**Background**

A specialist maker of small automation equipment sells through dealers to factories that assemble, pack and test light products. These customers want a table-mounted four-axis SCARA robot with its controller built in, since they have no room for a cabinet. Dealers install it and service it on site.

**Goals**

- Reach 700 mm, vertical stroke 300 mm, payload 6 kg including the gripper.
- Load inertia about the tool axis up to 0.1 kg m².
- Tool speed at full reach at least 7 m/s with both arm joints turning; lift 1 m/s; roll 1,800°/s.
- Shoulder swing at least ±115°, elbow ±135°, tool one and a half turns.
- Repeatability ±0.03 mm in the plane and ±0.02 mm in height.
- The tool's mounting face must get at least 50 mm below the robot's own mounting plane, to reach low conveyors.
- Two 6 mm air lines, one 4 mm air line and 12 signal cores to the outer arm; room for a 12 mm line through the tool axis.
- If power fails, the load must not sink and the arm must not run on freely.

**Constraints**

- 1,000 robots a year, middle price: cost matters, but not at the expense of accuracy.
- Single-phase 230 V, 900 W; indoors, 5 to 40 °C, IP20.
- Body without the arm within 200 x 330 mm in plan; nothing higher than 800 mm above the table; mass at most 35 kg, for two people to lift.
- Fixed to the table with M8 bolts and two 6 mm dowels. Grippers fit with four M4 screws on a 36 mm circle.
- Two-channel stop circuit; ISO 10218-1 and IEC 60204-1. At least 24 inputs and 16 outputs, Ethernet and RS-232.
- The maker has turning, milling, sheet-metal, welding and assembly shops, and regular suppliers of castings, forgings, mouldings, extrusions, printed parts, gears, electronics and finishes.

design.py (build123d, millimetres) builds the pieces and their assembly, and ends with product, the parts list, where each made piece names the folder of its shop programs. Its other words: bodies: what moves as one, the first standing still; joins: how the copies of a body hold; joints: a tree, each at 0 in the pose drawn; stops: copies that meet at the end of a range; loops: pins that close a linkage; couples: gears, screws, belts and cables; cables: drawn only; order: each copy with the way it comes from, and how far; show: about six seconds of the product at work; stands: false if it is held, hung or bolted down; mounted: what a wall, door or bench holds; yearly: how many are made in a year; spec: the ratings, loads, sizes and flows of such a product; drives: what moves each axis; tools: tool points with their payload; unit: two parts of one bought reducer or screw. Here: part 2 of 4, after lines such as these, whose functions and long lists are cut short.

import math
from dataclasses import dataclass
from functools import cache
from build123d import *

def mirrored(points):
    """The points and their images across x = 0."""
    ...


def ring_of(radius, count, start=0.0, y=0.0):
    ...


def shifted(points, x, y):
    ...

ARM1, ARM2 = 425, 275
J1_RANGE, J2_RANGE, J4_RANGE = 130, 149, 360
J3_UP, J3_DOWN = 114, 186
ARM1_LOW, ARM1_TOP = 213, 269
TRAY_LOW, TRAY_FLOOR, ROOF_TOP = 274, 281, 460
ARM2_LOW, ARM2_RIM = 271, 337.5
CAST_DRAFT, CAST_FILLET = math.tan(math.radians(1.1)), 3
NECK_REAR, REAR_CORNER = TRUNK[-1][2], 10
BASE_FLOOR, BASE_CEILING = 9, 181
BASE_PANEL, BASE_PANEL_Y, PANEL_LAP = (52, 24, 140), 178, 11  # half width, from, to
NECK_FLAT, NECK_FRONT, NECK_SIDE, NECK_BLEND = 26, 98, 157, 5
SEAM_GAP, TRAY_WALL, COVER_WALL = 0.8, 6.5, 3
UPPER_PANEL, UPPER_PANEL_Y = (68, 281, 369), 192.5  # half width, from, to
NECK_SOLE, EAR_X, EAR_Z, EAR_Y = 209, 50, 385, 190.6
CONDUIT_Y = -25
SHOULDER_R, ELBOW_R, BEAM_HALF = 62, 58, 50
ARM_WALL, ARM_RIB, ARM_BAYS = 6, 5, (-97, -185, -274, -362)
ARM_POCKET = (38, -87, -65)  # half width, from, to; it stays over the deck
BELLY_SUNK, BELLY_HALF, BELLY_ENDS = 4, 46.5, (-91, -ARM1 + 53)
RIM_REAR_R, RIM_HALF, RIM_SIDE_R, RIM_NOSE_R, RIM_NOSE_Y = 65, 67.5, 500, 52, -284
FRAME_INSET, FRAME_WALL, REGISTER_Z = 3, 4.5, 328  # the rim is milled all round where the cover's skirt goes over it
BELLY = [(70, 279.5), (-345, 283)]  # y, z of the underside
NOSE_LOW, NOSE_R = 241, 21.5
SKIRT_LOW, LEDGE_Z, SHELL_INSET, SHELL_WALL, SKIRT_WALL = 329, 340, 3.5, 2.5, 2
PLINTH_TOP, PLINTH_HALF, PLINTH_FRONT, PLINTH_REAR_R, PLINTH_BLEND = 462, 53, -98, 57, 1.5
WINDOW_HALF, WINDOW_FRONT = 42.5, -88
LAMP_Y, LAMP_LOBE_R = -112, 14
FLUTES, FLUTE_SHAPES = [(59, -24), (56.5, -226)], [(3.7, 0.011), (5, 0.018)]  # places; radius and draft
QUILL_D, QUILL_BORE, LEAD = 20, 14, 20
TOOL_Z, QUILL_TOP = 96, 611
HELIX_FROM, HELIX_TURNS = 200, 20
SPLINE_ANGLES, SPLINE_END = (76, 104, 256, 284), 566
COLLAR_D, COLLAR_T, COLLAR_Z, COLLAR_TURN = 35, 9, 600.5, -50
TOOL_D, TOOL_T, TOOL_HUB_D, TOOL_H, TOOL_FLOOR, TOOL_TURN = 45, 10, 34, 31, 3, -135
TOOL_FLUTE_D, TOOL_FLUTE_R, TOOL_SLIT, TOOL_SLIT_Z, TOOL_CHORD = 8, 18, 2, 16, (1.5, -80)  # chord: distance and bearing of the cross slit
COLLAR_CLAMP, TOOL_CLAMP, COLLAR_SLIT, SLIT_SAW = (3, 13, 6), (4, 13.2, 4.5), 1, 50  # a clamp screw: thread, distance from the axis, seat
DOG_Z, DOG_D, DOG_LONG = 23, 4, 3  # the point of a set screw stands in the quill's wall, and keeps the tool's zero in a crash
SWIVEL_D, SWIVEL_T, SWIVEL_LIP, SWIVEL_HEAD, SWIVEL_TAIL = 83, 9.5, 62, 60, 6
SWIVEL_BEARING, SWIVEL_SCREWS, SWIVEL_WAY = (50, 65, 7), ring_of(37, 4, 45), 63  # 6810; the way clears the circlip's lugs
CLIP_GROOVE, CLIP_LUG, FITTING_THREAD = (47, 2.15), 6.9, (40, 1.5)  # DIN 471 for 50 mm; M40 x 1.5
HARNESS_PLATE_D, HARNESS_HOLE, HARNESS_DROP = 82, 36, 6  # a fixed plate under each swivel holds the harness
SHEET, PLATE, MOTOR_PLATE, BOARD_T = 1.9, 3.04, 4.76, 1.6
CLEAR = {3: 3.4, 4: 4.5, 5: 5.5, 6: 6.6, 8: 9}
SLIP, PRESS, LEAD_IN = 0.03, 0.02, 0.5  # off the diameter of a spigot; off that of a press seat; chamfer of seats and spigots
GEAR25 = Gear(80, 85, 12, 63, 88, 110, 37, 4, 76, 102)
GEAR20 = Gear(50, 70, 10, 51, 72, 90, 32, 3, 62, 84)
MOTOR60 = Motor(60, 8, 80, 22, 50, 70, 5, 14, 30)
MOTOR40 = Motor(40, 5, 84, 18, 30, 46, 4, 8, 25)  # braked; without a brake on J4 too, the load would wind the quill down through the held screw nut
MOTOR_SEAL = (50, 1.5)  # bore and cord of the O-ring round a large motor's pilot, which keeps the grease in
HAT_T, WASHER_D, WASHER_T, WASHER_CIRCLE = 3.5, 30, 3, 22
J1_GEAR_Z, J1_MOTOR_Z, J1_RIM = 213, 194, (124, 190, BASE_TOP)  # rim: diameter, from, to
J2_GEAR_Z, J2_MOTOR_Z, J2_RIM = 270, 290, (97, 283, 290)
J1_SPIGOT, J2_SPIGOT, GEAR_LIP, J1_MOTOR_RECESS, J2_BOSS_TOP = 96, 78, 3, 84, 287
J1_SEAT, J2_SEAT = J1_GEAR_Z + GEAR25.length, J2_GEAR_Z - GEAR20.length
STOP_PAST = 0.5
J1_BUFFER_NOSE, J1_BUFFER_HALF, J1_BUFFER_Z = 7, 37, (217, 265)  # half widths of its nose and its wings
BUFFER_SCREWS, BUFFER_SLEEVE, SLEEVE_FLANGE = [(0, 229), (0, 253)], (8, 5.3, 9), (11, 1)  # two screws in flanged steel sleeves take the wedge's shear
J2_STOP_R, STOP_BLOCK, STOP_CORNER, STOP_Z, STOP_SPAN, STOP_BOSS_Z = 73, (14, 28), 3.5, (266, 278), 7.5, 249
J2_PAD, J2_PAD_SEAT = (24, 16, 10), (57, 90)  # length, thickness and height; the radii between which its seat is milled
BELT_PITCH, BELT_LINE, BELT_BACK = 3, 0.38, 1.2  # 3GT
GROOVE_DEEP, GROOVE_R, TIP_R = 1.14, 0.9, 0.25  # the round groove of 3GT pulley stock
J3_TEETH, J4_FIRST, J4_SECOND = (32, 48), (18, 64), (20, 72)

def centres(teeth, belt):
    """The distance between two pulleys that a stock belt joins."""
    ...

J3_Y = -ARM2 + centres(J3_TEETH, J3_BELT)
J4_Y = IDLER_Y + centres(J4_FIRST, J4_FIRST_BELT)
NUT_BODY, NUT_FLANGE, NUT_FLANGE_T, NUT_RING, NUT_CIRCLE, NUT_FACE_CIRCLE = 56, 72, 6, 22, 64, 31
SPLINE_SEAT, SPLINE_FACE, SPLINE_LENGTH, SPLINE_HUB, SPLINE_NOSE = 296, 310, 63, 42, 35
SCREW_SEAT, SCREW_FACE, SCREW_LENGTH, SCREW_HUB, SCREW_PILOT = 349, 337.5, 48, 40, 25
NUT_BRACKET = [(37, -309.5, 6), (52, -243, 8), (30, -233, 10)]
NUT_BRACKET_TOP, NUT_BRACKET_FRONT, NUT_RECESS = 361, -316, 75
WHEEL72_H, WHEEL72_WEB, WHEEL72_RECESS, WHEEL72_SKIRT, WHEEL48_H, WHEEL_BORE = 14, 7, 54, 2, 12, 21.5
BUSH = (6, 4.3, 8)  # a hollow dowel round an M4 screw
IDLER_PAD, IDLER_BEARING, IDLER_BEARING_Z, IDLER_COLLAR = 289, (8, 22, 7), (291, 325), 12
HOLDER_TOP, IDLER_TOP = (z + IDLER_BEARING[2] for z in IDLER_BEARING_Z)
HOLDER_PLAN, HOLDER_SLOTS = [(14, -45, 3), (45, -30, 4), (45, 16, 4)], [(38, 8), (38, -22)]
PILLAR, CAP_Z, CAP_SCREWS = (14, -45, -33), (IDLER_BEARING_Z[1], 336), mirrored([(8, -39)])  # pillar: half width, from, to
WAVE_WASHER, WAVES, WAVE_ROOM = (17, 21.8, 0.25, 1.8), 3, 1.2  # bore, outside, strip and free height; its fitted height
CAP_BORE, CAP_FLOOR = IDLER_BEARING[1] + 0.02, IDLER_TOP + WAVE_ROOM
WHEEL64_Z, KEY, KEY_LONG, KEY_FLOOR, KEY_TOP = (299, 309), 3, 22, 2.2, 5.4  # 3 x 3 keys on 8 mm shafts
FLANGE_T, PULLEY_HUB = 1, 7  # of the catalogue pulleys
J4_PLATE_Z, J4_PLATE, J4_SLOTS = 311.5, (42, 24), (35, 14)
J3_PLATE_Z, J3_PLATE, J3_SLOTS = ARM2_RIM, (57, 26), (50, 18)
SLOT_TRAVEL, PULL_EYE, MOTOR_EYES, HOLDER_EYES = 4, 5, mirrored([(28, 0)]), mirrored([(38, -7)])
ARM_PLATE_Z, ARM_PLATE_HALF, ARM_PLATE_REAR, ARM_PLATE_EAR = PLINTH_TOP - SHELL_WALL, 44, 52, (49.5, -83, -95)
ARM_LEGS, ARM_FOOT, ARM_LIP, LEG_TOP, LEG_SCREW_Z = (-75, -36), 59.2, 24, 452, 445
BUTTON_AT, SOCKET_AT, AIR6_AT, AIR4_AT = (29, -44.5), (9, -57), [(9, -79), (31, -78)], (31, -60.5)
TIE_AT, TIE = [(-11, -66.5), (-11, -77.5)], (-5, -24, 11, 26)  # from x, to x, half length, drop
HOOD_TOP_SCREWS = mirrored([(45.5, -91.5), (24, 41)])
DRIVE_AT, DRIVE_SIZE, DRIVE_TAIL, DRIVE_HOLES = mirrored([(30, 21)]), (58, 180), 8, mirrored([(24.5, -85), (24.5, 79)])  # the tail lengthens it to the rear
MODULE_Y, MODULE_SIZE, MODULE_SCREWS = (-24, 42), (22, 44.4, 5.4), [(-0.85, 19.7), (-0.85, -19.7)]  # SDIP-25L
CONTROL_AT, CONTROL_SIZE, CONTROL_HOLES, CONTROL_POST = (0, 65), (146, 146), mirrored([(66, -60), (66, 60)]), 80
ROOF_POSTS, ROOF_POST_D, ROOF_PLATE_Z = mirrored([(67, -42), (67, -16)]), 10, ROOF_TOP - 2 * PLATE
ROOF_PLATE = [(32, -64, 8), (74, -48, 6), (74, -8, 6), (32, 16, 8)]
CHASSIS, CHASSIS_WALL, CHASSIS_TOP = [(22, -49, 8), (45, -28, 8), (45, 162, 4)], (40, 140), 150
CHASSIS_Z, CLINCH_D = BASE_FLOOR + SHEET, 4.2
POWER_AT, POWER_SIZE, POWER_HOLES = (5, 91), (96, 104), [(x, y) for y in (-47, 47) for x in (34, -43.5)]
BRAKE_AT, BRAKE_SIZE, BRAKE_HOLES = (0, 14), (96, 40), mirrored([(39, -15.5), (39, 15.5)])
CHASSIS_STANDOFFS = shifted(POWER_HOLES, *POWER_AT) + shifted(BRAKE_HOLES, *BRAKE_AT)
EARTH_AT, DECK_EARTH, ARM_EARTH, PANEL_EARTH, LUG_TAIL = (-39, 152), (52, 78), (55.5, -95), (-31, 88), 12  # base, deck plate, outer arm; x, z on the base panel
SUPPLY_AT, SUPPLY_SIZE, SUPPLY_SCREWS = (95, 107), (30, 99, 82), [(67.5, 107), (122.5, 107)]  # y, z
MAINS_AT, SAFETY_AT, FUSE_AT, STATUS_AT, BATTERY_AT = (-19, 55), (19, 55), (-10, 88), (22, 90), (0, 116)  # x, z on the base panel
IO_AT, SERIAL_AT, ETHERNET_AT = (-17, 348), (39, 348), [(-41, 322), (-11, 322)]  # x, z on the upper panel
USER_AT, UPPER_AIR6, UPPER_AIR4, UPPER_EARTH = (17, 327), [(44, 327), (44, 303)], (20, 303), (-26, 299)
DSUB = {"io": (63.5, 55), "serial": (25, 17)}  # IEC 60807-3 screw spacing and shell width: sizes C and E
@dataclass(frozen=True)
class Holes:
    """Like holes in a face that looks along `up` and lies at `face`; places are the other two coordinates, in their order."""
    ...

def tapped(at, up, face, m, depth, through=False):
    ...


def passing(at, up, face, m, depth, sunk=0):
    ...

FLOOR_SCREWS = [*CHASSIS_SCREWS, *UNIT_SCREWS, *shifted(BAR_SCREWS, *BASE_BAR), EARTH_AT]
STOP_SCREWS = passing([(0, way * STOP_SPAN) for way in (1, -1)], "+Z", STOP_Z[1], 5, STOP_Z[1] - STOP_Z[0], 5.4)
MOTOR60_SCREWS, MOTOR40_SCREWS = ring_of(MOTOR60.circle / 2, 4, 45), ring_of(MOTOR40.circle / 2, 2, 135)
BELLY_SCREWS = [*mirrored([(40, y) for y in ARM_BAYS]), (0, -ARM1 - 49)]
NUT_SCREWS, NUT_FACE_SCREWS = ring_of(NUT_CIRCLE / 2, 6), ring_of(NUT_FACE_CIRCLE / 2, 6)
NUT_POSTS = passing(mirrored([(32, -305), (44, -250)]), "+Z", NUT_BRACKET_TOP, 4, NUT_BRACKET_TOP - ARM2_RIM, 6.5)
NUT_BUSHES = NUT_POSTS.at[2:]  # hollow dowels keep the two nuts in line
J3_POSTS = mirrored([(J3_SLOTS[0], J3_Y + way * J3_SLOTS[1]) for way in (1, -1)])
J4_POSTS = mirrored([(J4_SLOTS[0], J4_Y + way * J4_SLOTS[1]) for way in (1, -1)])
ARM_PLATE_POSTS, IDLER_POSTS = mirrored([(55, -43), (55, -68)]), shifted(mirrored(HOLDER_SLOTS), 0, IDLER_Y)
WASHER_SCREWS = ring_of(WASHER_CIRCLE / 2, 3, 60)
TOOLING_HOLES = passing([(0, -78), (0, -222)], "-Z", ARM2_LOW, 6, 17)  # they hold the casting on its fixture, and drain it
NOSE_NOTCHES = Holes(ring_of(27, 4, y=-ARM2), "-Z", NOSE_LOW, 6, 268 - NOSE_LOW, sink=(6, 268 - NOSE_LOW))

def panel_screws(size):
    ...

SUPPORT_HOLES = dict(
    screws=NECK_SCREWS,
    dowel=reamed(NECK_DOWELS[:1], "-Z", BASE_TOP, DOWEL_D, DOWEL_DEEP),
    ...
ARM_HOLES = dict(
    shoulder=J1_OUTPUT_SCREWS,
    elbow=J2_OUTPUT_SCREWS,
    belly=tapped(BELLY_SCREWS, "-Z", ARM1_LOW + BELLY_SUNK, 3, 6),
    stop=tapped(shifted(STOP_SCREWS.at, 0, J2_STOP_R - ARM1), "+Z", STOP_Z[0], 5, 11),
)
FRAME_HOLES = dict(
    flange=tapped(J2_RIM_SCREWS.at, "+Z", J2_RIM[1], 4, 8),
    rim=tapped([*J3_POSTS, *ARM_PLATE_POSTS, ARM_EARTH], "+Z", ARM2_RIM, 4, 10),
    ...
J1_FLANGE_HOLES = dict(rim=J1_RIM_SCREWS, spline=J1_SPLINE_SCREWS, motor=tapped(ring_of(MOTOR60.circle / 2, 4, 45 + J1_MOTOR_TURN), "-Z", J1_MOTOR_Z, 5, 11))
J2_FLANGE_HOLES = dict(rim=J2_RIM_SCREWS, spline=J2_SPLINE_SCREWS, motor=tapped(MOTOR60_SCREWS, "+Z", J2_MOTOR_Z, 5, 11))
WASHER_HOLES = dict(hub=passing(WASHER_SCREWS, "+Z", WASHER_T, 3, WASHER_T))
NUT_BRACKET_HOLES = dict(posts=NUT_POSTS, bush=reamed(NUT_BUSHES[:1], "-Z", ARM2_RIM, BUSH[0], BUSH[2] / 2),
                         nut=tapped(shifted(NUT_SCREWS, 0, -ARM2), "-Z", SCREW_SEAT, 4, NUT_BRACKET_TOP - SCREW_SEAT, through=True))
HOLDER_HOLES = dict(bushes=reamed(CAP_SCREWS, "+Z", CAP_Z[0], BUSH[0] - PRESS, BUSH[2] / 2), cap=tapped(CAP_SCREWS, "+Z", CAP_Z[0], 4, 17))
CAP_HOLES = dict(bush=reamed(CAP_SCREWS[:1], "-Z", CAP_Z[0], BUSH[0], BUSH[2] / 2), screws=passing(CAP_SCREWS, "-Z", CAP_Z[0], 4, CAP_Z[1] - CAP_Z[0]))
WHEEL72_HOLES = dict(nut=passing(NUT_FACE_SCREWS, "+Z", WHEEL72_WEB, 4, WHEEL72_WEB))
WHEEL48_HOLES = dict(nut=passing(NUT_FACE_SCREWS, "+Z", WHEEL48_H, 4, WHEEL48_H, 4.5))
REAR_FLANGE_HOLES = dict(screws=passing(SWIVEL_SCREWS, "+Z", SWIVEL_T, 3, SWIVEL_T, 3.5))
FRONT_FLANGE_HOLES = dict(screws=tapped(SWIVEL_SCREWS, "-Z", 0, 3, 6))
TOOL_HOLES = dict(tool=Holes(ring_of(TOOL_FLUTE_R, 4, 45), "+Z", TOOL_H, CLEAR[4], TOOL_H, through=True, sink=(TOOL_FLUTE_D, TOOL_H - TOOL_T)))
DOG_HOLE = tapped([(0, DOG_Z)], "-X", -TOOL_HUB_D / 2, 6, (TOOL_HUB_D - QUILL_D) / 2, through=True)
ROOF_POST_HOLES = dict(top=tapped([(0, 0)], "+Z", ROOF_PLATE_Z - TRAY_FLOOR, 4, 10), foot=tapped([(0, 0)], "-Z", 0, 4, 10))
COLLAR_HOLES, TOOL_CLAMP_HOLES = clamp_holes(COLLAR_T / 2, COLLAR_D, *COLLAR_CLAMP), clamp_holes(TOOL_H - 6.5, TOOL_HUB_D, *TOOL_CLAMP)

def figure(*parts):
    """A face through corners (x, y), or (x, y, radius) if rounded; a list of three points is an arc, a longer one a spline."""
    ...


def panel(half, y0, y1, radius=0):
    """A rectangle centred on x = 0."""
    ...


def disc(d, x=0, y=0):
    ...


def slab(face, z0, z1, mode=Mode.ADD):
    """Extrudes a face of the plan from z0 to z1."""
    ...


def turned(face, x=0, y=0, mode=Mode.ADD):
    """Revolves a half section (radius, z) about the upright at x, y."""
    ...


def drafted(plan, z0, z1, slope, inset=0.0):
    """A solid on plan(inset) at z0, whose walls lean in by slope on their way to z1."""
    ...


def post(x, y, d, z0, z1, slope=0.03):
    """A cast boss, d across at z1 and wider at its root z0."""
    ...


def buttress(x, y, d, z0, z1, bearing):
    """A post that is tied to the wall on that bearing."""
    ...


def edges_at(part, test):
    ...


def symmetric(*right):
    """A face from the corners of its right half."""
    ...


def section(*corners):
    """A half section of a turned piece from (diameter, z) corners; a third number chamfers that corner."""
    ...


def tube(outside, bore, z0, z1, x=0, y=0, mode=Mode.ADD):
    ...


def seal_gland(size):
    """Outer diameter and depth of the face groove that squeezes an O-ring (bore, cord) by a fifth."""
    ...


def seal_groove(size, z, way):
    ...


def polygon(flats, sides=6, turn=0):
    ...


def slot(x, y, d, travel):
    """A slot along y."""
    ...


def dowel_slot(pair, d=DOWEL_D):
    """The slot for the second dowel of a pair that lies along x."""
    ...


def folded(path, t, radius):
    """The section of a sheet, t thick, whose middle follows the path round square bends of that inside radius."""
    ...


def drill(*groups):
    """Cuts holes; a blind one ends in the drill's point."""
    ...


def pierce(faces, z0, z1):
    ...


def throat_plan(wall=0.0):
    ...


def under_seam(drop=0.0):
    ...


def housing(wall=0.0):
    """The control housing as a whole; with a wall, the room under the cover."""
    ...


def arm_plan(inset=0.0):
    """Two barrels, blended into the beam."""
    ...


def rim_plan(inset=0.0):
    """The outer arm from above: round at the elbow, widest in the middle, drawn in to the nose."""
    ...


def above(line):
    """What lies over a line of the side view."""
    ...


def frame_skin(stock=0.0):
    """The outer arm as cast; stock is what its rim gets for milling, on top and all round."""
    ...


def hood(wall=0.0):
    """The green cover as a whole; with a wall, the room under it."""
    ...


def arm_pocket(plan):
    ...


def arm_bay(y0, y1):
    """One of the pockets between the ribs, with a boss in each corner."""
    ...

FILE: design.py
@cache
def arm_room():
    """What the core leaves open under the inner arm: the bays, the room for the J1 gear, and the hollow under the J2 gear."""
    (half, near, far), bore = ARM_POCKET, GEAR25.outer_d / 2 - 2
    with BuildPart() as room:
        add([arm_bay(*pair) for pair in zip(ARM_BAYS, ARM_BAYS[1:])])
        slab(Pos(Y=J2_STOP_R - ARM1) * panel(STOP_BLOCK[0] / 2 + 3, -STOP_BLOCK[1], STOP_BLOCK[1] / 2, 5), STOP_BOSS_Z, ARM1_TOP, Mode.SUBTRACT)
        add(arm_pocket(lambda inset: panel(half - inset, near + inset, far - inset, 8)))
        turned(figure((0, ARM1_LOW - 4), (bore, ARM1_LOW - 4), (bore - 1, J1_SEAT - 2, 3), (42, J1_SEAT - 2), (41.5, 258, 3), (0, 258)))
        turned(figure((0, ARM1_LOW - 4), (35, ARM1_LOW - 4), (34, J2_SEAT - 8, 4), (0, J2_SEAT - 8)), y=-ARM1)
    return room.part


@cache
def arm_casting(stock=0.0):
    """The inner arm before its seats are bored; stock is what the underside gets for facing."""
    bore = GEAR20.outer_d / 2 - 2
    with BuildPart() as arm:
        add(drafted(arm_plan, ARM1_LOW - stock, ARM1_TOP, CAST_DRAFT, -0.5 - stock * CAST_DRAFT))
        fillet(arm.edges().group_by(Axis.Z)[-1], 1)
        add(arm_room(), mode=Mode.SUBTRACT)
        turned(figure((0, J2_SEAT + 2), (bore - 1, J2_SEAT + 2, 3), (bore, ARM1_TOP + 1), (0, ARM1_TOP + 1)), y=-ARM1, mode=Mode.SUBTRACT)
    return arm.part


def belly_plan(inset=0.0):
    half, r = BELLY_HALF - inset, BELLY_ENDS[1] + ARM1 - inset
    y = -ARM1 + math.sqrt(r * r - half * half)
    return figure((-half, BELLY_ENDS[0] - inset, 8 - inset), (half, BELLY_ENDS[0] - inset, 8 - inset), [(half, y), (0, -ARM1 - r), (-half, y)])


def stop_plan(play=0.0):
    wide, long = (size - play for size in STOP_BLOCK)
    return panel(wide / 2, -long / 2, long / 2, STOP_CORNER)


def beside_stop(side):
    """The frame in which the outer arm meets the J2 stop block: y runs outward along the block, and the keel lies toward side * x."""
    return Rot(Z=-side * (J2_RANGE + STOP_PAST))


def j2_pad_seats():
    (near, far), back = J2_PAD_SEAT, STOP_BLOCK[0] / 2 + J2_PAD[1]
    return [beside_stop(side) * Pos(X=side * (back - 13)) * panel(13, near, far, 4) for side in (1, -1)]


def seat(d, mouth, floor, x=0, y=0):
    """A bored seat with a lead-in at its mouth."""
    way = math.copysign(LEAD_IN, floor - mouth)
    turned(section((0, mouth), (d + 2 * LEAD_IN, mouth), (d, mouth + way), (d, floor), (0, floor)), x, y, Mode.SUBTRACT)


def make_inner_arm():
    with BuildPart() as arm:
        add(arm_casting())
        seat(GEAR25.outer_d, ARM1_LOW, J1_SEAT)
        seat(GEAR20.outer_d, ARM1_TOP, J2_SEAT, y=-ARM1)
        slab(belly_plan(), ARM1_LOW - 1, ARM1_LOW + BELLY_SUNK, Mode.SUBTRACT)
        slab(Pos(Y=J2_STOP_R - ARM1) * stop_plan(), STOP_Z[0], ARM1_TOP + 1, Mode.SUBTRACT)
        drill(*ARM_HOLES.values())
    return arm.part


def floor_at(y):
    """A height inside the outer arm's sloping floor."""
    (y0, z0), (y1, z1) = BELLY
    return z0 + 3 + (z1 - z0) * (y - y0) / (y1 - y0)


@cache
def frame_room(stock=0.0):
    """What the core leaves open in the outer arm: the tub less its posts and pads, and both bores; stock is what their tops get for facing."""
    with BuildPart() as room:
        add(drafted(rim_plan, ARM2_RIM + 5, ARM2_LOW, 0.028, FRAME_INSET + FRAME_WALL - 0.5))
        add(above(shifted(BELLY, 0, 5)), mode=Mode.INTERSECT)
        fillet(edges_at(room.part, lambda p: p.Z < 295), CAST_FILLET)
        add([post(0, 0, J2_RIM[0] + 9, floor_at(0), J2_BOSS_TOP), post(0, -ARM2, NUT_FLANGE + 8, floor_at(-ARM2), SPLINE_SEAT + 2)], mode=Mode.SUBTRACT)
        hood_posts = [(x - math.copysign(1.5, x), y) for x, y in mirrored(FLUTES)]
        for points, d, top in ((NUT_BUSHES, 12, ARM2_RIM), (NUT_POSTS.at[:2] + J3_POSTS, 10, ARM2_RIM), ([*ARM_PLATE_POSTS, ARM_EARTH], 9, ARM2_RIM), (hood_posts, 8, ARM2_RIM)):
            add([buttress(x, y, d, floor_at(y), top + stock, math.degrees(math.atan2(min(y - RIM_NOSE_Y, 0), x))) for x, y in points], mode=Mode.SUBTRACT)
        for points, d, top in ((J4_POSTS, 11, J4_PLATE_Z), (IDLER_POSTS, 14, IDLER_PAD)):
            add([post(x, y, d, floor_at(y), top + stock, 0.022) for x, y in points], mode=Mode.SUBTRACT)
        turned(section((0, ARM2_LOW - 8), (J2_SPIGOT - 5.5, ARM2_LOW - 8), (J2_SPIGOT - 4, 290), (0, 290)))
        step = SPLINE_SEAT - NUT_RING + 2
        turned(section((0, NOSE_LOW - 8), (SPLINE_NOSE - 5.5, NOSE_LOW - 8), (SPLINE_NOSE - 3, step), (NUT_BODY - 5.5, step), (NUT_BODY - 4, 304), (0, 304)), y=-ARM2)
    return room.part


def make_outer_arm():
    with BuildPart() as frame:
        add(frame_skin())
        add(frame_room(), mode=Mode.SUBTRACT)
        slab(rim_plan() - rim_plan(FRAME_INSET), REGISTER_Z, ARM2_RIM + 1, Mode.SUBTRACT)
        tube(J2_RIM[0] + 3, 0, J2_RIM[1], J2_BOSS_TOP + 1, mode=Mode.SUBTRACT)
        seat(J2_SPIGOT, J2_RIM[1], ARM2_LOW - 1)
        tube(NUT_FLANGE + 2, 0, SPLINE_SEAT, ARM2_RIM, y=-ARM2, mode=Mode.SUBTRACT)
        seat(NUT_BODY, SPLINE_SEAT, SPLINE_SEAT - NUT_RING - 0.5, y=-ARM2)
        tube(SPLINE_NOSE + 1, 0, NOSE_LOW - 1, SPLINE_SEAT, y=-ARM2, mode=Mode.SUBTRACT)
        pierce(j2_pad_seats(), ARM2_LOW - 1, ARM2_LOW + J2_PAD[2])
        drill(*FRAME_HOLES.values(), NOSE_NOTCHES, TOOLING_HOLES)
    return frame.part


# ================================================================ Mouldings
def cone(x, y, d, z0, z1):
    """A cored hole, d across at z1."""
    return post(x, y, d, z0, z1, 0.02)


def cover_openings():
    """The cover lifts off over the conduit's flange."""
    return [cone(0, CONDUIT_Y, SWIVEL_D + 2, ROOF_TOP - 5, ROOF_TOP + 1)]


COVER_HOLES = dict(rear=passing(mirrored([(EAR_X, EAR_Z)]), "+Y", NECK_REAR, 4, 6))


def make_control_cover():
    with BuildPart() as cover:
        add(housing())
        add(housing(COVER_WALL), mode=Mode.SUBTRACT)
        add(under_seam(), mode=Mode.SUBTRACT)
        slab(panel(100, -100, 0), TRAY_LOW - 10, TRAY_LOW, Mode.SUBTRACT)
        add(cover_openings(), mode=Mode.SUBTRACT)
        drill(*COVER_HOLES.values())
    return cover.part


def hood_openings():
    def window(inset):
        half, front = WINDOW_HALF - inset, WINDOW_FRONT + inset
        return figure([(-half, 0), (0, half), (half, 0)], (half, front, 7), (-half, front, 7))

    top = [(at, CLEAR[3]) for at in HOOD_TOP_SCREWS] + [((0, LAMP_Y), 12.2)]
    return [drafted(window, PLINTH_TOP + 1, PLINTH_TOP - 4, -0.02), *(cone(*at, d, PLINTH_TOP - 4, PLINTH_TOP + 1) for at, d in top),
            *(cone(*at, CLEAR[3], LEDGE_Z - 4, LEDGE_Z + 0.5) for at in mirrored(FLUTES))]


def make_arm_cover():
    with BuildPart() as cover:
        add(hood())
        add(hood(SHELL_WALL), mode=Mode.SUBTRACT)
        add(hood_openings(), mode=Mode.SUBTRACT)
    return cover.part


def buffer_pins(front):
    """The stepped holes that grip the wedge's sleeves, drawn out to y = front."""
    (d, _, long), (flange, thick), reach = BUFFER_SLEEVE, SLEEVE_FLANGE, NECK_FRONT - front
    pin = revolved((0, -1), (d - 0.3, -1), (d - 0.3, long - thick), (flange, long - thick), (flange, reach), (0, reach))
    return [at * pin for at in SUPPORT_HOLES["buffer"].places()]


def make_j1_buffer():
    """Its faces lie along the inner arm's flanks at the ends of the swing, and its back on the neck."""
    turn = math.radians(J1_RANGE + STOP_PAST - 90)
    nose, wing = ((x, (BEAM_HALF + 0.5 + x * math.sin(turn)) / math.cos(turn)) for x in (J1_BUFFER_NOSE, J1_BUFFER_HALF))
    with BuildPart() as wedge:
        slab(symmetric((*nose, 3), (*wing, 2), (wing[0] - 12, wing[1] + 12)) & throat_plan(), *J1_BUFFER_Z)
        add(buffer_pins(nose[1] - 1), mode=Mode.SUBTRACT)
    return wedge.part


# ================================================================ Turned and milled pieces
def make_j2_stop():
    with BuildPart() as block:
        slab(stop_plan(2 * SLIP), *STOP_Z)
        drill(STOP_SCREWS)
    return block.part


def flange_section(name):
    """A motor flange from its motor's face (z = 0) to the lip that centres the circular spline."""
    gear, (rim, *levels), spigot, motor_z, gear_z = {"J1": (GEAR25, J1_RIM, J1_SPIGOT, J1_MOTOR_Z, J1_GEAR_Z), "J2": (GEAR20, J2_RIM, J2_SPIGOT, J2_MOTOR_Z, J2_GEAR_Z)}[name]
    way, c = (1 if name == "J1" else -1), LEAD_IN
    (back, front), face = sorted(way * (z - motor_z) for z in levels), way * (gear_z - motor_z)
    recess = [(J1_MOTOR_RECESS, 0), (J1_MOTOR_RECESS, back, c)] if back else []
    gland, deep = seal_gland(MOTOR_SEAL)
    return [(MOTOR60.pilot, deep), (gland, deep), (gland, 0), *recess, (rim, back, c), (rim, front), (spigot - SLIP, front), (spigot - SLIP, face + GEAR_LIP, c),
            (gear.spline_d, face + GEAR_LIP, c), (gear.spline_d, face), (MOTOR60.pilot, face)]


def make_j1_flange():
    with BuildPart() as flange:
        turned(Pos(Y=J1_MOTOR_Z) * section(*flange_section("J1")))
        drill(*J1_FLANGE_HOLES.values())
    return flange.part


def make_j2_flange():
    with BuildPart() as flange:
        turned(section(*[(d, J2_MOTOR_Z - z, *c) for d, z, *c in flange_section("J2")]))
        drill(*J2_FLANGE_HOLES.values())
    return flange.part


WASHER_SECTION = [(CLEAR[4], 0), (WASHER_D, 0), (WASHER_D, WASHER_T, 0.3), (CLEAR[4], WASHER_T)]


def make_generator_washer():
    with BuildPart() as washer:
        turned(section(*WASHER_SECTION))
        drill(*WASHER_HOLES.values())
    return washer.part


def pulley_d(teeth):
    return teeth * BELT_PITCH / math.pi - 2 * BELT_LINE


def pulley_plan(teeth):
    """The section of 3GT pulley stock: round grooves, and lands with rounded edges."""
    rim = pulley_d(teeth) / 2
    hub, reach = Vector(rim - GROOVE_DEEP + GROOVE_R, 0), rim - TIP_R
    angle = math.degrees(math.acos((hub.X**2 + reach**2 - (GROOVE_R + TIP_R) ** 2) / (2 * hub.X * reach)))
    tip, edge = (Vector(*ring_of(radius, 1, angle)[0]) for radius in (reach, rim))
    mouth = hub + (tip - hub).normalized() * GROOVE_R
    flank = [tuple(p)[:2] for p in (mouth, tip + ((mouth + edge) / 2 - tip).normalized() * TIP_R, edge)]
    other = [(x, -y) for x, y in flank[::-1]]
    land = [flank[2], *(ring_of(rim, 1, turn)[0] for turn in (180 / teeth, 360 / teeth - angle))]
    tooth = [other, [other[2], (rim - GROOVE_DEEP, 0), flank[0]], flank, land]
    return figure(*[[tuple(Vector(*p).rotate(Axis.Z, 360 * k / teeth))[:2] for p in arc] for k in range(teeth) for arc in tooth])


def from_pulley_stock(teeth, corners):
    """What the lathe leaves of a length of stock; the section's rim lies outside the teeth."""
    levels = [corner[1] for corner in corners]
    slab(pulley_plan(teeth), min(levels) - 1, max(levels) + 1)
    turned(section(*corners), mode=Mode.INTERSECT)


def keyway(z0, z1):
    slab(Rot(Z=-90) * panel(KEY / 2, 0, KEY_TOP), z0, z1, Mode.SUBTRACT)


RIM72, RIM48, RIM64 = (math.ceil(pulley_d(teeth[1])) for teeth in (J4_SECOND, J3_TEETH, J4_FIRST))
WHEEL72_SECTION = [(SPLINE_HUB, -WHEEL72_SKIRT, LEAD_IN), (RIM72, -WHEEL72_SKIRT), (RIM72, WHEEL72_H), (WHEEL72_RECESS, WHEEL72_H, LEAD_IN),
                   (WHEEL72_RECESS, WHEEL72_WEB), (WHEEL_BORE, WHEEL72_WEB), (WHEEL_BORE, 0), (SPLINE_HUB, 0)]
WHEEL48_SECTION = [(WHEEL_BORE, -1.5), (SCREW_PILOT - SLIP, -1.5, 0.3), (SCREW_PILOT - SLIP, 0), (RIM48, 0), (RIM48, WHEEL48_H), (WHEEL_BORE, WHEEL48_H, LEAD_IN)]
WHEEL64_SECTION = [(IDLER_BEARING[0], WHEEL64_Z[0], 0.3), (RIM64, WHEEL64_Z[0]), (RIM64, WHEEL64_Z[1]), (IDLER_BEARING[0], WHEEL64_Z[1], 0.3)]
IDLER_JOURNAL, WHEEL_SEAT = IDLER_BEARING[0] + 0.005, IDLER_BEARING[0] + 0.025  # k5 under the bearings; s6 under both pulleys, which are pressed on over a key
SEAT_TOP, KEY_Z = IDLER_BEARING_Z[1] - 1, WHEEL64_Z[0] + 1 + KEY_LONG / 2


def shaft_section(journal=IDLER_JOURNAL, wheels=WHEEL_SEAT):
    return [(0, IDLER_BEARING_Z[0]), (journal, IDLER_BEARING_Z[0], LEAD_IN), (journal, HOLDER_TOP), (IDLER_COLLAR, HOLDER_TOP), (IDLER_COLLAR, WHEEL64_Z[0]),
            (wheels, WHEEL64_Z[0]), (wheels, SEAT_TOP), (journal, SEAT_TOP), (journal, IDLER_TOP, LEAD_IN), (0, IDLER_TOP)]


def make_spline_pulley():
    with BuildPart() as wheel:
        from_pulley_stock(J4_SECOND[1], WHEEL72_SECTION)
        drill(*WHEEL72_HOLES.values())
    return wheel.part


def make_screw_pulley():
    with BuildPart() as wheel:
        from_pulley_stock(J3_TEETH[1], WHEEL48_SECTION)
        drill(*WHEEL48_HOLES.values())
    return wheel.part

def make_idler_pulley():
    with BuildPart() as wheel:
        from_pulley_stock(J4_FIRST[1], WHEEL64_SECTION)
        keyway(*WHEEL64_Z)
    return wheel.part


def key_prism(x0, x1, mode=Mode.ADD):
    extrude(Plane.YZ.offset(x0) * slot(0, KEY_Z, KEY, KEY_LONG - KEY), x1 - x0, dir=(1, 0, 0), mode=mode)


def make_idler_shaft():
    with BuildPart() as shaft:
        turned(section(*shaft_section()))
        key_prism(KEY_FLOOR, KEY_TOP, Mode.SUBTRACT)
    return shaft.part


def holder_slots():
    return [slot(x, y, CLEAR[4], SLOT_TRAVEL) for x, y in mirrored(HOLDER_SLOTS)]


def pillar_plan():
    return panel(PILLAR[0], PILLAR[1] + 0.5, PILLAR[2], 3)


HOLDER_PULL = Holes(HOLDER_EYES, "+Z", HOLDER_TOP, PULL_EYE, HOLDER_TOP - IDLER_PAD, through=True)
BEARING_LIP = IDLER_BEARING[1] - 3


def make_idler_holder():
    with BuildPart() as holder:
        slab(symmetric(*HOLDER_PLAN), IDLER_PAD, HOLDER_TOP)
        slab(pillar_plan(), HOLDER_TOP, CAP_Z[0])
        seat(IDLER_BEARING[1] - PRESS, HOLDER_TOP, IDLER_BEARING_Z[0])
        pierce([disc(BEARING_LIP), *holder_slots()], IDLER_PAD, HOLDER_TOP)
        drill(*HOLDER_HOLES.values(), HOLDER_PULL)
    return holder.part


def cap_plan():
    half, front, _ = PILLAR
    return figure((-half, front, 3), (half, front, 3), [(half, 0), (0, half), (-half, 0)])


def make_idler_cap():
    with BuildPart() as cap:
        slab(cap_plan(), *CAP_Z)
        seat(CAP_BORE, CAP_Z[0], CAP_FLOOR)
        pierce([disc(BEARING_LIP)], *CAP_Z)
        drill(*CAP_HOLES.values())
        slab(dowel_slot(CAP_SCREWS, BUSH[0]), CAP_Z[0], CAP_Z[0] + BUSH[2] / 2, Mode.SUBTRACT)
    return cap.part


def nut_bracket_plan():
    return symmetric((18, NUT_BRACKET_FRONT, 10), *NUT_BRACKET)


def make_nut_bracket():
    with BuildPart() as bracket:
        slab(nut_bracket_plan(), ARM2_RIM, NUT_BRACKET_TOP)
        tube(NUT_RECESS, 0, ARM2_RIM, SCREW_SEAT, y=-ARM2, mode=Mode.SUBTRACT)
        seat(NUT_BODY, SCREW_SEAT, NUT_BRACKET_TOP, y=-ARM2)
        drill(*NUT_BRACKET_HOLES.values())
        slab(dowel_slot(NUT_BUSHES, BUSH[0]), ARM2_RIM, ARM2_RIM + BUSH[2] / 2, Mode.SUBTRACT)
    return bracket.part


COLLAR_SECTION = [(QUILL_D, 0, 0.3), (COLLAR_D, 0, LEAD_IN), (COLLAR_D, COLLAR_T, LEAD_IN), (QUILL_D, COLLAR_T, 0.3)]
TOOL_SECTION = [(QUILL_BORE, 0, LEAD_IN), (TOOL_D, 0, LEAD_IN), (TOOL_D, TOOL_T, LEAD_IN), (TOOL_HUB_D, TOOL_T), (TOOL_HUB_D, TOOL_H, LEAD_IN), (QUILL_D, TOOL_H, LEAD_IN),
                (QUILL_D, TOOL_FLOOR), (QUILL_BORE, TOOL_FLOOR)]


def make_stop_collar():
    with BuildPart() as collar:
        turned(section(*COLLAR_SECTION))
        slab(Rot(Z=-90) * panel(COLLAR_SLIT / 2, 0, COLLAR_D), 0, COLLAR_T, Mode.SUBTRACT)
        drill(*COLLAR_HOLES.values())
    return collar.part


def make_tool_flange():
    with BuildPart() as flange:
        turned(section(*TOOL_SECTION))
        slab(Rot(Z=TOOL_CHORD[1] - 90) * panel(TOOL_HUB_D, TOOL_CHORD[0], TOOL_HUB_D), TOOL_SLIT_Z, TOOL_SLIT_Z + TOOL_SLIT, Mode.SUBTRACT)
        sawn = Pos(TOOL_CLAMP[1] + TOOL_D / 2, TOOL_SLIT_Z + SLIT_SAW / 2) * Rot(Z=90) * slot(0, 0, SLIT_SAW, TOOL_D)
        extrude(Plane.XZ * sawn, TOOL_SLIT / 2, both=True, mode=Mode.SUBTRACT)
        drill(*TOOL_HOLES.values(), *TOOL_CLAMP_HOLES.values(), DOG_HOLE)
    return flange.part


FLANGE_SECTION = [(SWIVEL_BEARING[1], 0, 0.3), (SWIVEL_D, 0), (SWIVEL_D, SWIVEL_T, 0.8), (SWIVEL_LIP, SWIVEL_T, 0.3), (SWIVEL_LIP, SWIVEL_BEARING[2]), (SWIVEL_BEARING[1], SWIVEL_BEARING[2])]
JOURNAL = SWIVEL_BEARING[0] + PRESS
SWIVEL_SECTION = [(FITTING_THREAD[0], -SWIVEL_TAIL), (JOURNAL, -SWIVEL_TAIL, LEAD_IN), (JOURNAL, -CLIP_GROOVE[1]), (CLIP_GROOVE[0], -CLIP_GROOVE[1]), (CLIP_GROOVE[0], 0),
                  (JOURNAL, 0), (JOURNAL, SWIVEL_BEARING[2]), (54, SWIVEL_BEARING[2]), (54, SWIVEL_BEARING[2] + 0.5), (SWIVEL_HEAD, SWIVEL_BEARING[2] + 0.5),
                  (SWIVEL_HEAD, SWIVEL_T, 0.3), (FITTING_THREAD[0], SWIVEL_T)]


def conduit_flange(holes):
    with BuildPart() as flange:
        turned(section(*FLANGE_SECTION))
        drill(*holes.values())
    return flange.part


def make_rear_conduit_flange():
    return conduit_flange(REAR_FLANGE_HOLES)


def make_front_conduit_flange():
    return conduit_flange(FRONT_FLANGE_HOLES)


def make_swivel():
    with BuildPart() as swivel:
        turned(section(*SWIVEL_SECTION))
    return swivel.part


def make_roof_post():
    with BuildPart() as pillar:
        tube(ROOF_POST_D, 0, 0, ROOF_PLATE_Z - TRAY_FLOOR)
        drill(*ROOF_POST_HOLES.values())
    return pillar.part


# ================================================================ Sheet metal, each from z = 0 on its flat's underside
def flat(face, cuts, t, taps=()):
    with BuildPart() as sheet:
        slab(face, 0, t)
        pierce(cuts, 0, t)
        drill(*taps)
    return sheet.part


def round_holes(points, d):
    return [disc(d, *at) for at in points]


def belly_plate_cuts():
    return round_holes(BELLY_SCREWS, CLEAR[3])


def make_belly_plate():
    return flat(belly_plan(0.4), belly_plate_cuts(), SHEET)


def base_panel_cuts():
    battery = shifted(mirrored([(20, 0)]), *BATTERY_AT)
    return [*round_holes([*panel_screws(BASE_PANEL), PANEL_EARTH], CLEAR[4]), *round_holes([MAINS_AT, SAFETY_AT], 20.2), *round_holes([FUSE_AT, STATUS_AT], 12.2), *round_holes(battery, CLEAR[3])]


def make_base_panel():
    return flat(panel(*BASE_PANEL, 5.5), base_panel_cuts(), SHEET)


def dsub_screws(name, at):
    return shifted(mirrored([(DSUB[name][0] / 2, 0)]), *at)


def upper_panel_cuts():
    dsubs = (("io", IO_AT), ("serial", SERIAL_AT))
    shells = [Pos(*at) * symmetric((DSUB[name][1] / 2 - 0.7, -4.8, 2), (DSUB[name][1] / 2 + 0.8, 4.8, 2)) for name, at in dsubs]
    return [*round_holes([*panel_screws(UPPER_PANEL), UPPER_EARTH], CLEAR[4]), *shells, *round_holes([p for d in dsubs for p in dsub_screws(*d)], 3.2),
            *round_holes(ETHERNET_AT, 20.2), disc(16.2, *USER_AT), *round_holes(UPPER_AIR6, 14.2), disc(12.2, *UPPER_AIR4)]


def make_upper_panel():
    return flat(panel(*UPPER_PANEL, 5.5), upper_panel_cuts(), SHEET)


ROOF_PLATE_HOLES = dict(flange=tapped(shifted(SWIVEL_SCREWS, 0, CONDUIT_Y), "+Z", PLATE, 3, PLATE, through=True))
ROOF_COUNTERSINK = 9


def roof_plate_cuts():
    return [disc(SWIVEL_WAY, 0, CONDUIT_Y)]


def make_roof_plate():
    with BuildPart() as plate:
        add(flat(symmetric(*ROOF_PLATE), roof_plate_cuts(), PLATE, ROOF_PLATE_HOLES.values()))
        with Locations(*[(x, y, PLATE) for x, y in ROOF_POSTS]):
            CounterSinkHole(CLEAR[4] / 2, ROOF_COUNTERSINK / 2, PLATE, 90)
    return plate.part


def under_swivel_cuts(bore):
    return [disc(bore), *round_holes(SWIVEL_SCREWS, CLEAR[3])]


def make_flange_spacer():
    """It carries the rear conduit flange through the cover's wall."""
    return flat(disc(SWIVEL_D), under_swivel_cuts(SWIVEL_WAY), PLATE)


def make_harness_plate():
    return flat(disc(HARNESS_PLATE_D), under_swivel_cuts(HARNESS_HOLE), SHEET)


MOTOR_PLATE_HOLES = dict(motor=tapped(MOTOR40_SCREWS, "+Z", MOTOR_PLATE, 4, MOTOR_PLATE, through=True))


def motor_plate_plan(half_x, half_y):
    return panel(half_x, -half_y, half_y, 4)


def motor_plate_cuts(posts, axis):
    """The motor's pilot, and the slots and eyes that tension its belt."""
    return [disc(MOTOR40.pilot + 0.2), *(slot(x, y - axis, CLEAR[4], SLOT_TRAVEL) for x, y in posts), *round_holes(MOTOR_EYES, PULL_EYE)]


def make_j3_motor_plate():
    return flat(motor_plate_plan(*J3_PLATE), motor_plate_cuts(J3_POSTS, J3_Y), MOTOR_PLATE, MOTOR_PLATE_HOLES.values())


def make_j4_motor_plate():
    return flat(motor_plate_plan(*J4_PLATE), motor_plate_cuts(J4_POSTS, J4_Y), MOTOR_PLATE, MOTOR_PLATE_HOLES.values())


def bent(path, t, y0, y1):
    extrude(Plane.XZ.offset(-y0) * folded(path, t, t), y1 - y0, dir=(0, 1, 0))


LIP_X, LEG_X = ARM_PLATE_HALF + 1.5 * PLATE, ARM_PLATE_HALF + PLATE - SHEET / 2
ARM_PLATE_PATH = [(-LIP_X, PLATE / 2 - ARM_LIP), (-LIP_X, PLATE / 2), (LIP_X, PLATE / 2), (LIP_X, PLATE / 2 - ARM_LIP)]
LEG_PATH = [(ARM_FOOT, SHEET / 2), (LEG_X, SHEET / 2), (LEG_X, LEG_TOP - ARM2_RIM)]
LEG_Y, LEG_HALF, LEG_SPAN = (ARM_LEGS[0] + ARM_LEGS[1]) / 2, (ARM_LEGS[1] - ARM_LEGS[0]) / 2, 5.5
TIE_PATH = [(TIE[0], SHEET / 2), (TIE[1], SHEET / 2), (TIE[1], -TIE[3])]
CHASSIS_PATH = [(0, SHEET / 2), (-CHASSIS[1][0] - 1.5 * SHEET, SHEET / 2), (-CHASSIS[1][0] - 1.5 * SHEET, CHASSIS_TOP - BASE_FLOOR)]


LEG_SCREWS, LEG_FOOT = mirrored([(LEG_SPAN, LEG_SCREW_Z)]), shifted(ARM_PLATE_POSTS[::2], 0, -LEG_Y)  # y, z and x, y
ARM_PLATE_HOLES = dict(cover=tapped(HOOD_TOP_SCREWS, "+Z", PLATE, 3, PLATE, through=True))


def arm_plate_plan():
    (ear, near, front), half = ARM_PLATE_EAR, ARM_PLATE_HALF
    y = math.sqrt(ARM_PLATE_REAR**2 - half**2)
    right = [(half, near), (ear, near, 2), (ear, front, 4)]
    return figure([(-half, y), (0, ARM_PLATE_REAR), (half, y)], *right, *[(-p[0], *p[1:]) for p in right[::-1]])


def arm_plate_cuts():
    return [disc(SWIVEL_WAY), *round_holes(SWIVEL_SCREWS + TIE_AT, CLEAR[3]), *round_holes([BUTTON_AT, AIR4_AT], 12.2), disc(16.2, *SOCKET_AT), *round_holes(AIR6_AT, 14.2)]


def make_arm_plate():
    with BuildPart() as plate:
        slab(arm_plate_plan(), 0, PLATE)
        bent(ARM_PLATE_PATH, PLATE, *ARM_LEGS)
        pierce(arm_plate_cuts(), 0, PLATE)
        for x, _ in (ARM_PLATE_PATH[0], ARM_PLATE_PATH[-1]):
            upright_holes(shifted(LEG_SCREWS, LEG_Y, PLATE - ARM_PLATE_Z), CLEAR[3], x)
        drill(*ARM_PLATE_HOLES.values())
    return plate.part


def make_plate_leg():
    with BuildPart() as leg:
        bent(LEG_PATH, SHEET, -LEG_HALF, LEG_HALF)
        pierce(round_holes(LEG_FOOT, CLEAR[4]), 0, SHEET)
        upright_holes(shifted(LEG_SCREWS, 0, -ARM2_RIM), CLINCH_D, LEG_X)
    return leg.part


TIE_Y = (TIE_AT[0][1] + TIE_AT[1][1]) / 2
TIE_NUTS = shifted(TIE_AT, 0, -TIE_Y)
TIE_EYES = [(way * 5, -TIE[3] + 6) for way in (1, -1)]  # y, z of the eyes for a cable tie


def upright_holes(points, d, x):
    add([Solid.make_cylinder(d / 2, 10, Plane((x - 5, y, z), z_dir=(1, 0, 0))) for y, z in points], mode=Mode.SUBTRACT)


def make_tie_bracket():
    with BuildPart() as bracket:
        bent(TIE_PATH, SHEET, -TIE[2], TIE[2])
        upright_holes(TIE_EYES, 5, TIE[1])
        pierce(round_holes(TIE_NUTS, CLINCH_D), 0, SHEET)
    return bracket.part


def chassis_cuts():
    return round_holes(FLOOR_SCREWS, CLEAR[4]) + round_holes(CHASSIS_STANDOFFS, CLINCH_D)


def make_supply_chassis():
    with BuildPart() as chassis:
        slab(symmetric(*CHASSIS), 0, SHEET)
        bent(CHASSIS_PATH, SHEET, *CHASSIS_WALL)
        pierce(chassis_cuts(), 0, SHEET)
        upright_holes(shifted(SUPPLY_SCREWS, 0, -BASE_FLOOR), CLEAR[3], CHASSIS_PATH[1][0])
    return chassis.part


# ================================================================ Circuit boards
DRIVE_ACCESS = [p for y in MODULE_Y for p in shifted(MODULE_SCREWS, 0, y)]  # the driver reaches the modules' screws


def board(size, cuts, tail=0):
    return flat(panel(size[0] / 2, -size[1] / 2, size[1] / 2 + tail, 2), cuts, BOARD_T)


def make_drive_board():
    return board(DRIVE_SIZE, round_holes(DRIVE_HOLES, 3.2) + round_holes(DRIVE_ACCESS, 6), DRIVE_TAIL)


def make_control_board():
    return board(CONTROL_SIZE, round_holes(CONTROL_HOLES, 4.3))


def make_power_board():
    return board(POWER_SIZE, round_holes(POWER_HOLES, 3.2))


def make_brake_board():
    return board(BRAKE_SIZE, round_holes(BRAKE_HOLES, 3.2))


# ================================================================ Bought parts
def revolved(*corners):
    with BuildPart() as part:
        turned(section(*corners))
    return part.part


def ring(outside, bore, z0, z1):
    return revolved((bore, z0), (outside, z0), (outside, z1), (bore, z1))


@cache
def screw(name):
    """ISO 4762, 7380, 10642 and 4026 screws, by name."""
    kind, size = name.split(" M")
    m, length = (int(v) for v in size.split("x"))
    head = {"ISO4762": {3: 5.5, 4: 7, 5: 8.5, 6: 10}[m], "ISO7380": 1.9 * m, "ISO10642": 2.24 * m, "ISO4026": m}[kind]
    top, key = {"ISO4762": (m, m * 0.8), "ISO7380": (0.55 * m, m * 0.63), "ISO10642": (0, m * 0.63), "ISO4026": (0, m / 2)}[kind]
    crown = {"ISO4762": [(m, 0), (head, 0), (head, m, 0.1 * m)], "ISO7380": [(m, 0), (head, 0), (head, top * 0.15), (head * 0.78, top * 0.68), (head * 0.42, top)],
             "ISO10642": [(m, (m - head) / 2), (head, 0)], "ISO4026": [(m, 0)]}[kind]
    with BuildPart() as part:
        turned(section((0, -length), (m, -length, 0.12 * m), *crown, (0, top)))
        slab(polygon(key), top - 0.4 * m, top, Mode.SUBTRACT)
    return part.part


def make_dowel(d, length):
    return revolved((0, 0), (d, 0, 0.4), (d, length, 0.4), (0, length))


def make_o_ring(bore, cord):
    with BuildPart() as seal:
        Torus((bore + cord) / 2, cord / 2)
    return seal.part


def bearing_rings(bore, outside, wide):
    """The row of balls is a ridge in the outer ring, which runs in the inner ring's race."""
    split = bore + (outside - bore) * 0.32
    race = lambda d: [(d, 0), (d, wide / 2 - 1), (d - 1.6, wide / 2), (d, wide / 2 + 1), (d, wide)]
    return revolved((bore, 0), *race(split), (bore, wide)), revolved((outside, 0), *race(split + 0.2), (outside, wide))


def make_spacer(m, length, stud):
    """A hexagon spacer with a stud below and a thread above."""
    with BuildPart() as spacer:
        slab(polygon(m + 2.5), 0, length)
        tube(m, 0, -stud, 0)
        tube(m, 0, length - min(8, length - 1), length, mode=Mode.SUBTRACT)
    return spacer.part


def make_clinch_nut():
    return revolved((3, -0.9), (CLINCH_D, -0.9), (CLINCH_D, 0), (6.3, 0), (6.3, 1.5), (3, 1.5))


def gear_seals(gear):
    """Bore and cord of the O-rings under the circular spline and on the flexspline's flange."""
    return (gear.flex_d + 2, 1), (gear.outer_circle - 11, 1.5)


def gear_parts(gear):
    """Circular spline, the bearing's inner and outer ring, flexspline and wave generator, from z = 0 toward the output."""
    g, race_top = gear, gear.length - HAT_T
    middle, inner, outer = (g.spline_t + 2 + race_top) / 2, ring_of(g.spline_circle / 2, 12), ring_of(g.outer_circle / 2, 12)
    rollers = lambda d: [(d, middle - 3), (d + 6, middle), (d, middle + 3)]
    with BuildPart() as spline:
        tube(g.spline_d - SLIP, g.flex_d + 0.2, 0, g.spline_t)
        pierce(round_holes(inner, CLEAR[g.screw]), 0, g.spline_t)
        seal_groove(gear_seals(g)[0], 0, 1)
    with BuildPart() as inner_ring:
        turned(section((g.flex_d + 3, g.spline_t), (g.race_d, g.spline_t), *rollers(g.race_d), (g.race_d, race_top - 0.5), (g.flex_d + 3, race_top - 0.5)))
        pierce(round_holes(inner, g.screw), g.spline_t, g.spline_t + 12)
    with BuildPart() as outer_ring:
        d = g.race_d + 0.1
        turned(section((d, g.spline_t + 2), (g.outer_d - SLIP, g.spline_t + 2, 0.3), (g.outer_d - SLIP, race_top), (d, race_top), *rollers(d)[::-1]))
        pierce(round_holes(outer, g.screw), g.spline_t, race_top)
    with BuildPart() as flexspline:
        d, rim = g.flex_d, g.race_d + 1
        turned(section((d - 1.8, 0.5), (d, 0.5), (d, race_top + 1), (rim, race_top + 1), (rim, race_top), (g.outer_d - SLIP, race_top), (g.outer_d - SLIP, g.length, 0.4),
                       (rim - 3, g.length), (rim - 3, race_top + 2), (d - 1.8, race_top + 2)))
        pierce(round_holes(outer, CLEAR[g.screw]), race_top, g.length)
        seal_groove(gear_seals(g)[1], g.length, -1)
    with BuildPart() as generator:
        top, d = generator_top(g), g.flex_d - 1.9
        turned(section((MOTOR60.shaft_d, top - 20), (WASHER_D, top - 20), (WASHER_D, 1), (d, 1), (d, top, 0.5), (MOTOR60.shaft_d, top)))
        tube(d - 3, d - 11, top - 1.5, top, mode=Mode.SUBTRACT)
        slab(panel(2.5, 0, 9.3), top - 20, top, Mode.SUBTRACT)  # DIN 6885 keyway, 5 wide
        pierce(round_holes(WASHER_SCREWS, 3), top - 9, top)
    return spline.part, inner_ring.part, outer_ring.part, flexspline.part, generator.part


def generator_top(gear):
    """The wave generator ends flush with the motor's shaft."""
    return MOTOR60.shaft - (J1_GEAR_Z - J1_MOTOR_Z if gear is GEAR25 else J2_MOTOR_Z - J2_GEAR_Z)


def motor_plugs(m):
    """Middles of the power and the encoder plug, on the motor's +y side."""
    return (-m.frame / 4.4, m.frame / 2 + 5, 12 - m.length), (m.frame / 4.4, m.frame / 2 + 5, -m.length - m.encoder / 2)


def motor_parts(m):
    """Case, wound stator, rotor with its two bearings, and encoder."""
    half, holes, core, shield = m.frame / 2, ring_of(m.circle / 2, 4, 45), m.frame * 0.52, m.frame * 0.2
    power, signal = motor_plugs(m)
    with BuildPart() as case:
        slab(panel(half, -half, half, m.frame / 12), -m.length, 0)
        tube(m.pilot - SLIP, 0, 0, 2.5)
        pierce(round_holes(holes, CLEAR[m.screw]), -m.flange_t, 0)
        pierce([Rot(Z=a) * Pos(Y=m.circle / 2 + 6) * panel(m.screw + 1, -m.screw - 7, 10, m.screw) for a in (45, 135, 225, 315)], -m.length, -m.flange_t)
        turned(section((0, -m.length), (m.shaft_d + 1, -m.length), (m.shaft_d + 1, 2 - m.length), (core + 0.1, 2 - m.length), (core + 0.1, shield - m.length), (m.frame * 0.86, shield - m.length),
                       (m.frame * 0.86, -shield), (core + 0.1, -shield), (core + 0.1, -2), (m.shaft_d + 1, -2), (m.shaft_d + 1, 3), (0, 3)), mode=Mode.SUBTRACT)
        with Locations(power):
            Box(15, 10, 14)
    with BuildPart() as rotor:
        d, race = m.shaft_d, shield - 3
        turned(section((0, -m.length - 5), (d, -m.length - 5), (d, 2.1 - m.length), (core, 2.1 - m.length), (core, race - m.length), (d + 3, race - m.length), (d + 3, shield + 5 - m.length),
                       (core, shield + 5 - m.length), (core, -shield - 5), (d + 3, -shield - 5), (d + 3, -race), (core, -race), (core, -2.1), (d, -2.1), (d, m.shaft, 0.4), (0, m.shaft)))
        if m is MOTOR60:
            slab(panel(2.5, 0, 9), m.shaft - 19, m.shaft - 1)
            tube(4, 0, m.shaft - 12, m.shaft, mode=Mode.SUBTRACT)
        else:
            slab(panel(KEY / 2, 0, KEY_FLOOR + KEY), m.shaft - 16, m.shaft - 2)
            tube(3, 0, m.shaft - 8, m.shaft, mode=Mode.SUBTRACT)
    with BuildPart() as encoder:
        turned(section((m.shaft_d + 1, -m.length), (m.frame - 6, -m.length), (m.frame - 6, -m.length - m.encoder, 2), (0, -m.length - m.encoder), (0, -m.length - 6), (m.shaft_d + 1, -m.length - 6)))
        with Locations((signal[0], signal[1] - 6, signal[2])):
            Box(13, 22, 12)
    return case.part, ring(m.frame * 0.86, core + 1, shield + 1 - m.length, -shield - 1), rotor.part, encoder.part


def flanged_pulley(teeth, wide, hub=0, screw_d=0):
    """A keyed catalogue pulley for a belt that wide; its hub, if it has one, stands on the far side from z = 0."""
    flange, bore, top = pulley_d(teeth) + 5, MOTOR40.shaft_d, wide + 1 + 2 * FLANGE_T
    with BuildPart() as wheel:
        slab(pulley_plan(teeth) - disc(bore), 0, top)
        tube(flange, bore, 0, FLANGE_T)
        tube(flange, bore, top - FLANGE_T, top)
        if hub:
            tube(hub, bore, top, top + PULLEY_HUB)
            add(Solid.make_cylinder(screw_d / 2, hub, Plane((0, 0, top + PULLEY_HUB / 2), z_dir=(0, -1, 0))), mode=Mode.SUBTRACT)
        slab(panel(KEY / 2, 0, KEY_TOP), 0, top + PULLEY_HUB, Mode.SUBTRACT)
    return wheel.part


def make_belt(teeth, belt):
    """A belt with its large wheel on the origin and its small one along +y."""
    # Its teeth, which lie in the pulleys' grooves, are left off
    span = centres(teeth, belt)

    def loop(extra):
        small, large = (pulley_d(z) / 2 + extra for z in teeth)
        s = (large - small) / span
        c = math.sqrt(1 - s * s)
        return figure([(-large * c, large * s), (0, -large), (large * c, large * s)], [(small * c, span + small * s), (0, span + small), (-small * c, span + small * s)])

    with BuildPart() as band:
        slab(loop(BELT_BACK) - loop(0.01), 0, belt[1])
    return band.part


def spline_rods(z0, z1, d):
    return [Solid.make_cylinder(d / 2, z1 - z0, Plane((x, y, z0))) for x, y in (ring_of(QUILL_D / 2 + 0.5, 1, a)[0] for a in SPLINE_ANGLES)]


def make_quill():
    with BuildPart() as shaft:
        low = TOOL_Z + TOOL_FLOOR
        turned(section((QUILL_BORE, low), (QUILL_D - 0.02, low, 0.5), (QUILL_D - 0.02, QUILL_TOP, 0.5), (QUILL_BORE, QUILL_TOP)))
        radius = QUILL_D / 2 + 0.6
        turn = Solid.sweep(Plane.XZ * disc(3.8, radius), Edge.make_helix(LEAD, LEAD, radius), is_frenet=True)
        add([Pos(Z=HELIX_FROM + k * LEAD) * turn for k in range(HELIX_TURNS)], mode=Mode.SUBTRACT)
        add(spline_rods(low - 1, SPLINE_END, 2.4), mode=Mode.SUBTRACT)
        add(Solid.make_cylinder(DOG_D / 2 + SLIP, QUILL_D, Plane((0, 0, TOOL_Z + DOG_Z), z_dir=ring_of(1, 1, TOOL_TURN + 180)[0])), mode=Mode.SUBTRACT)
    return shaft.part


def make_dog_screw():
    """ISO 4028, from its top face down."""
    threaded = (TOOL_HUB_D - QUILL_D) / 2
    with BuildPart() as part:
        turned(section((0, -threaded - DOG_LONG), (DOG_D, -threaded - DOG_LONG, 0.3), (DOG_D, -threaded), (6, -threaded, 0.5), (6, 0, 0.5), (0, 0)))
        slab(polygon(3), -3, 0, Mode.SUBTRACT)
    return part.part


def make_j2_pad():
    long, thick, high = J2_PAD
    return flat(panel(thick / 2, -long / 2, long / 2), [], high)


def make_nut_ring():
    """The flanged outer ring of either nut: its seat face lies on z = 0 and its body above."""
    with BuildPart() as housing_ring:
        turned(section((46.1, -NUT_FLANGE_T), (NUT_FLANGE, -NUT_FLANGE_T, 0.5), (NUT_FLANGE, 0), (NUT_BODY - 0.02, 0), (NUT_BODY - 0.02, NUT_RING, 0.5), (46.1, NUT_RING),
                       (46.1, 12), (51.1, 9), (46.1, 6)))
        pierce(round_holes(NUT_SCREWS, CLEAR[4]), -NUT_FLANGE_T, 0)
    return housing_ring.part


def nut_body(face, length, hub, tail):
    race = [(46, -NUT_FLANGE_T), (46, 6), (51, 9), (46, 12), (46, NUT_RING - 0.5), (tail, NUT_RING - 0.5)]
    turned(section((QUILL_D + 0.04, face), (hub, face, 0.3), (hub, -NUT_FLANGE_T), *race, (tail, face + length, 0.5), (QUILL_D + 0.04, face + length)))
    pierce(round_holes(NUT_FACE_SCREWS, 4), face, face + 9)


def make_spline_nut():
    with BuildPart() as nut:
        face = SPLINE_SEAT - SPLINE_FACE
        nut_body(face, SPLINE_LENGTH, SPLINE_HUB - SLIP, SPLINE_NOSE)
        add(spline_rods(face + 5, face + SPLINE_LENGTH - 5, 2.34))  # the rows of balls
    return nut.part


def make_screw_nut():
    with BuildPart() as nut:
        face = SCREW_FACE - SCREW_SEAT
        nut_body(face, SCREW_LENGTH, SCREW_HUB, SCREW_HUB)
        tube(SCREW_PILOT, 0, face, face + 2, mode=Mode.SUBTRACT)
    return nut.part


def make_circlip():
    with BuildPart() as clip:
        slab(disc(55, y=-0.9) - disc(CLIP_GROOVE[0]), -2.05, -0.05)
        slab(panel(8, 24, 31) & disc(CLIP_GROOVE[0] + 2 * CLIP_LUG), -2.05, -0.05)
        pierce([panel(1.5, 20, 31), *round_holes(mirrored([(4.8, 26.7)]), 2.5)], -3, 0)
    return clip.part


def make_lift_buffer():
    """A urethane cap on the screw nut's tail, on which the stop collar lands."""
    seat, top = SCREW_FACE + SCREW_LENGTH, COLLAR_Z - J3_DOWN
    return revolved((SCREW_HUB - 1, seat - 8, 0.8), (SCREW_HUB + 4, seat - 8), (SCREW_HUB + 4, seat + 3), (COLLAR_D, top), (QUILL_D + 3, top), (QUILL_D + 3, seat), (SCREW_HUB - 1, seat))


def make_key():
    with BuildPart() as key:
        key_prism(KEY_FLOOR, KEY_FLOOR + KEY)
    return key.part


def make_wave_washer():
    """At its free height, about z = 0."""
    bore, outside, strip, free = WAVE_WASHER
    rise, count = (free - strip) / 2, 8 * WAVES
    edges = [Edge.make_spline([(x, y, rise * math.cos(2 * math.pi * WAVES * k / count) - strip / 2) for k, (x, y) in enumerate(ring_of(d / 2, count))], periodic=True) for d in (bore, outside)]
    with BuildPart() as washer:
        add(Solid.extrude(Face.make_surface_from_curves(*edges), (0, 0, strip)))
    return washer.part
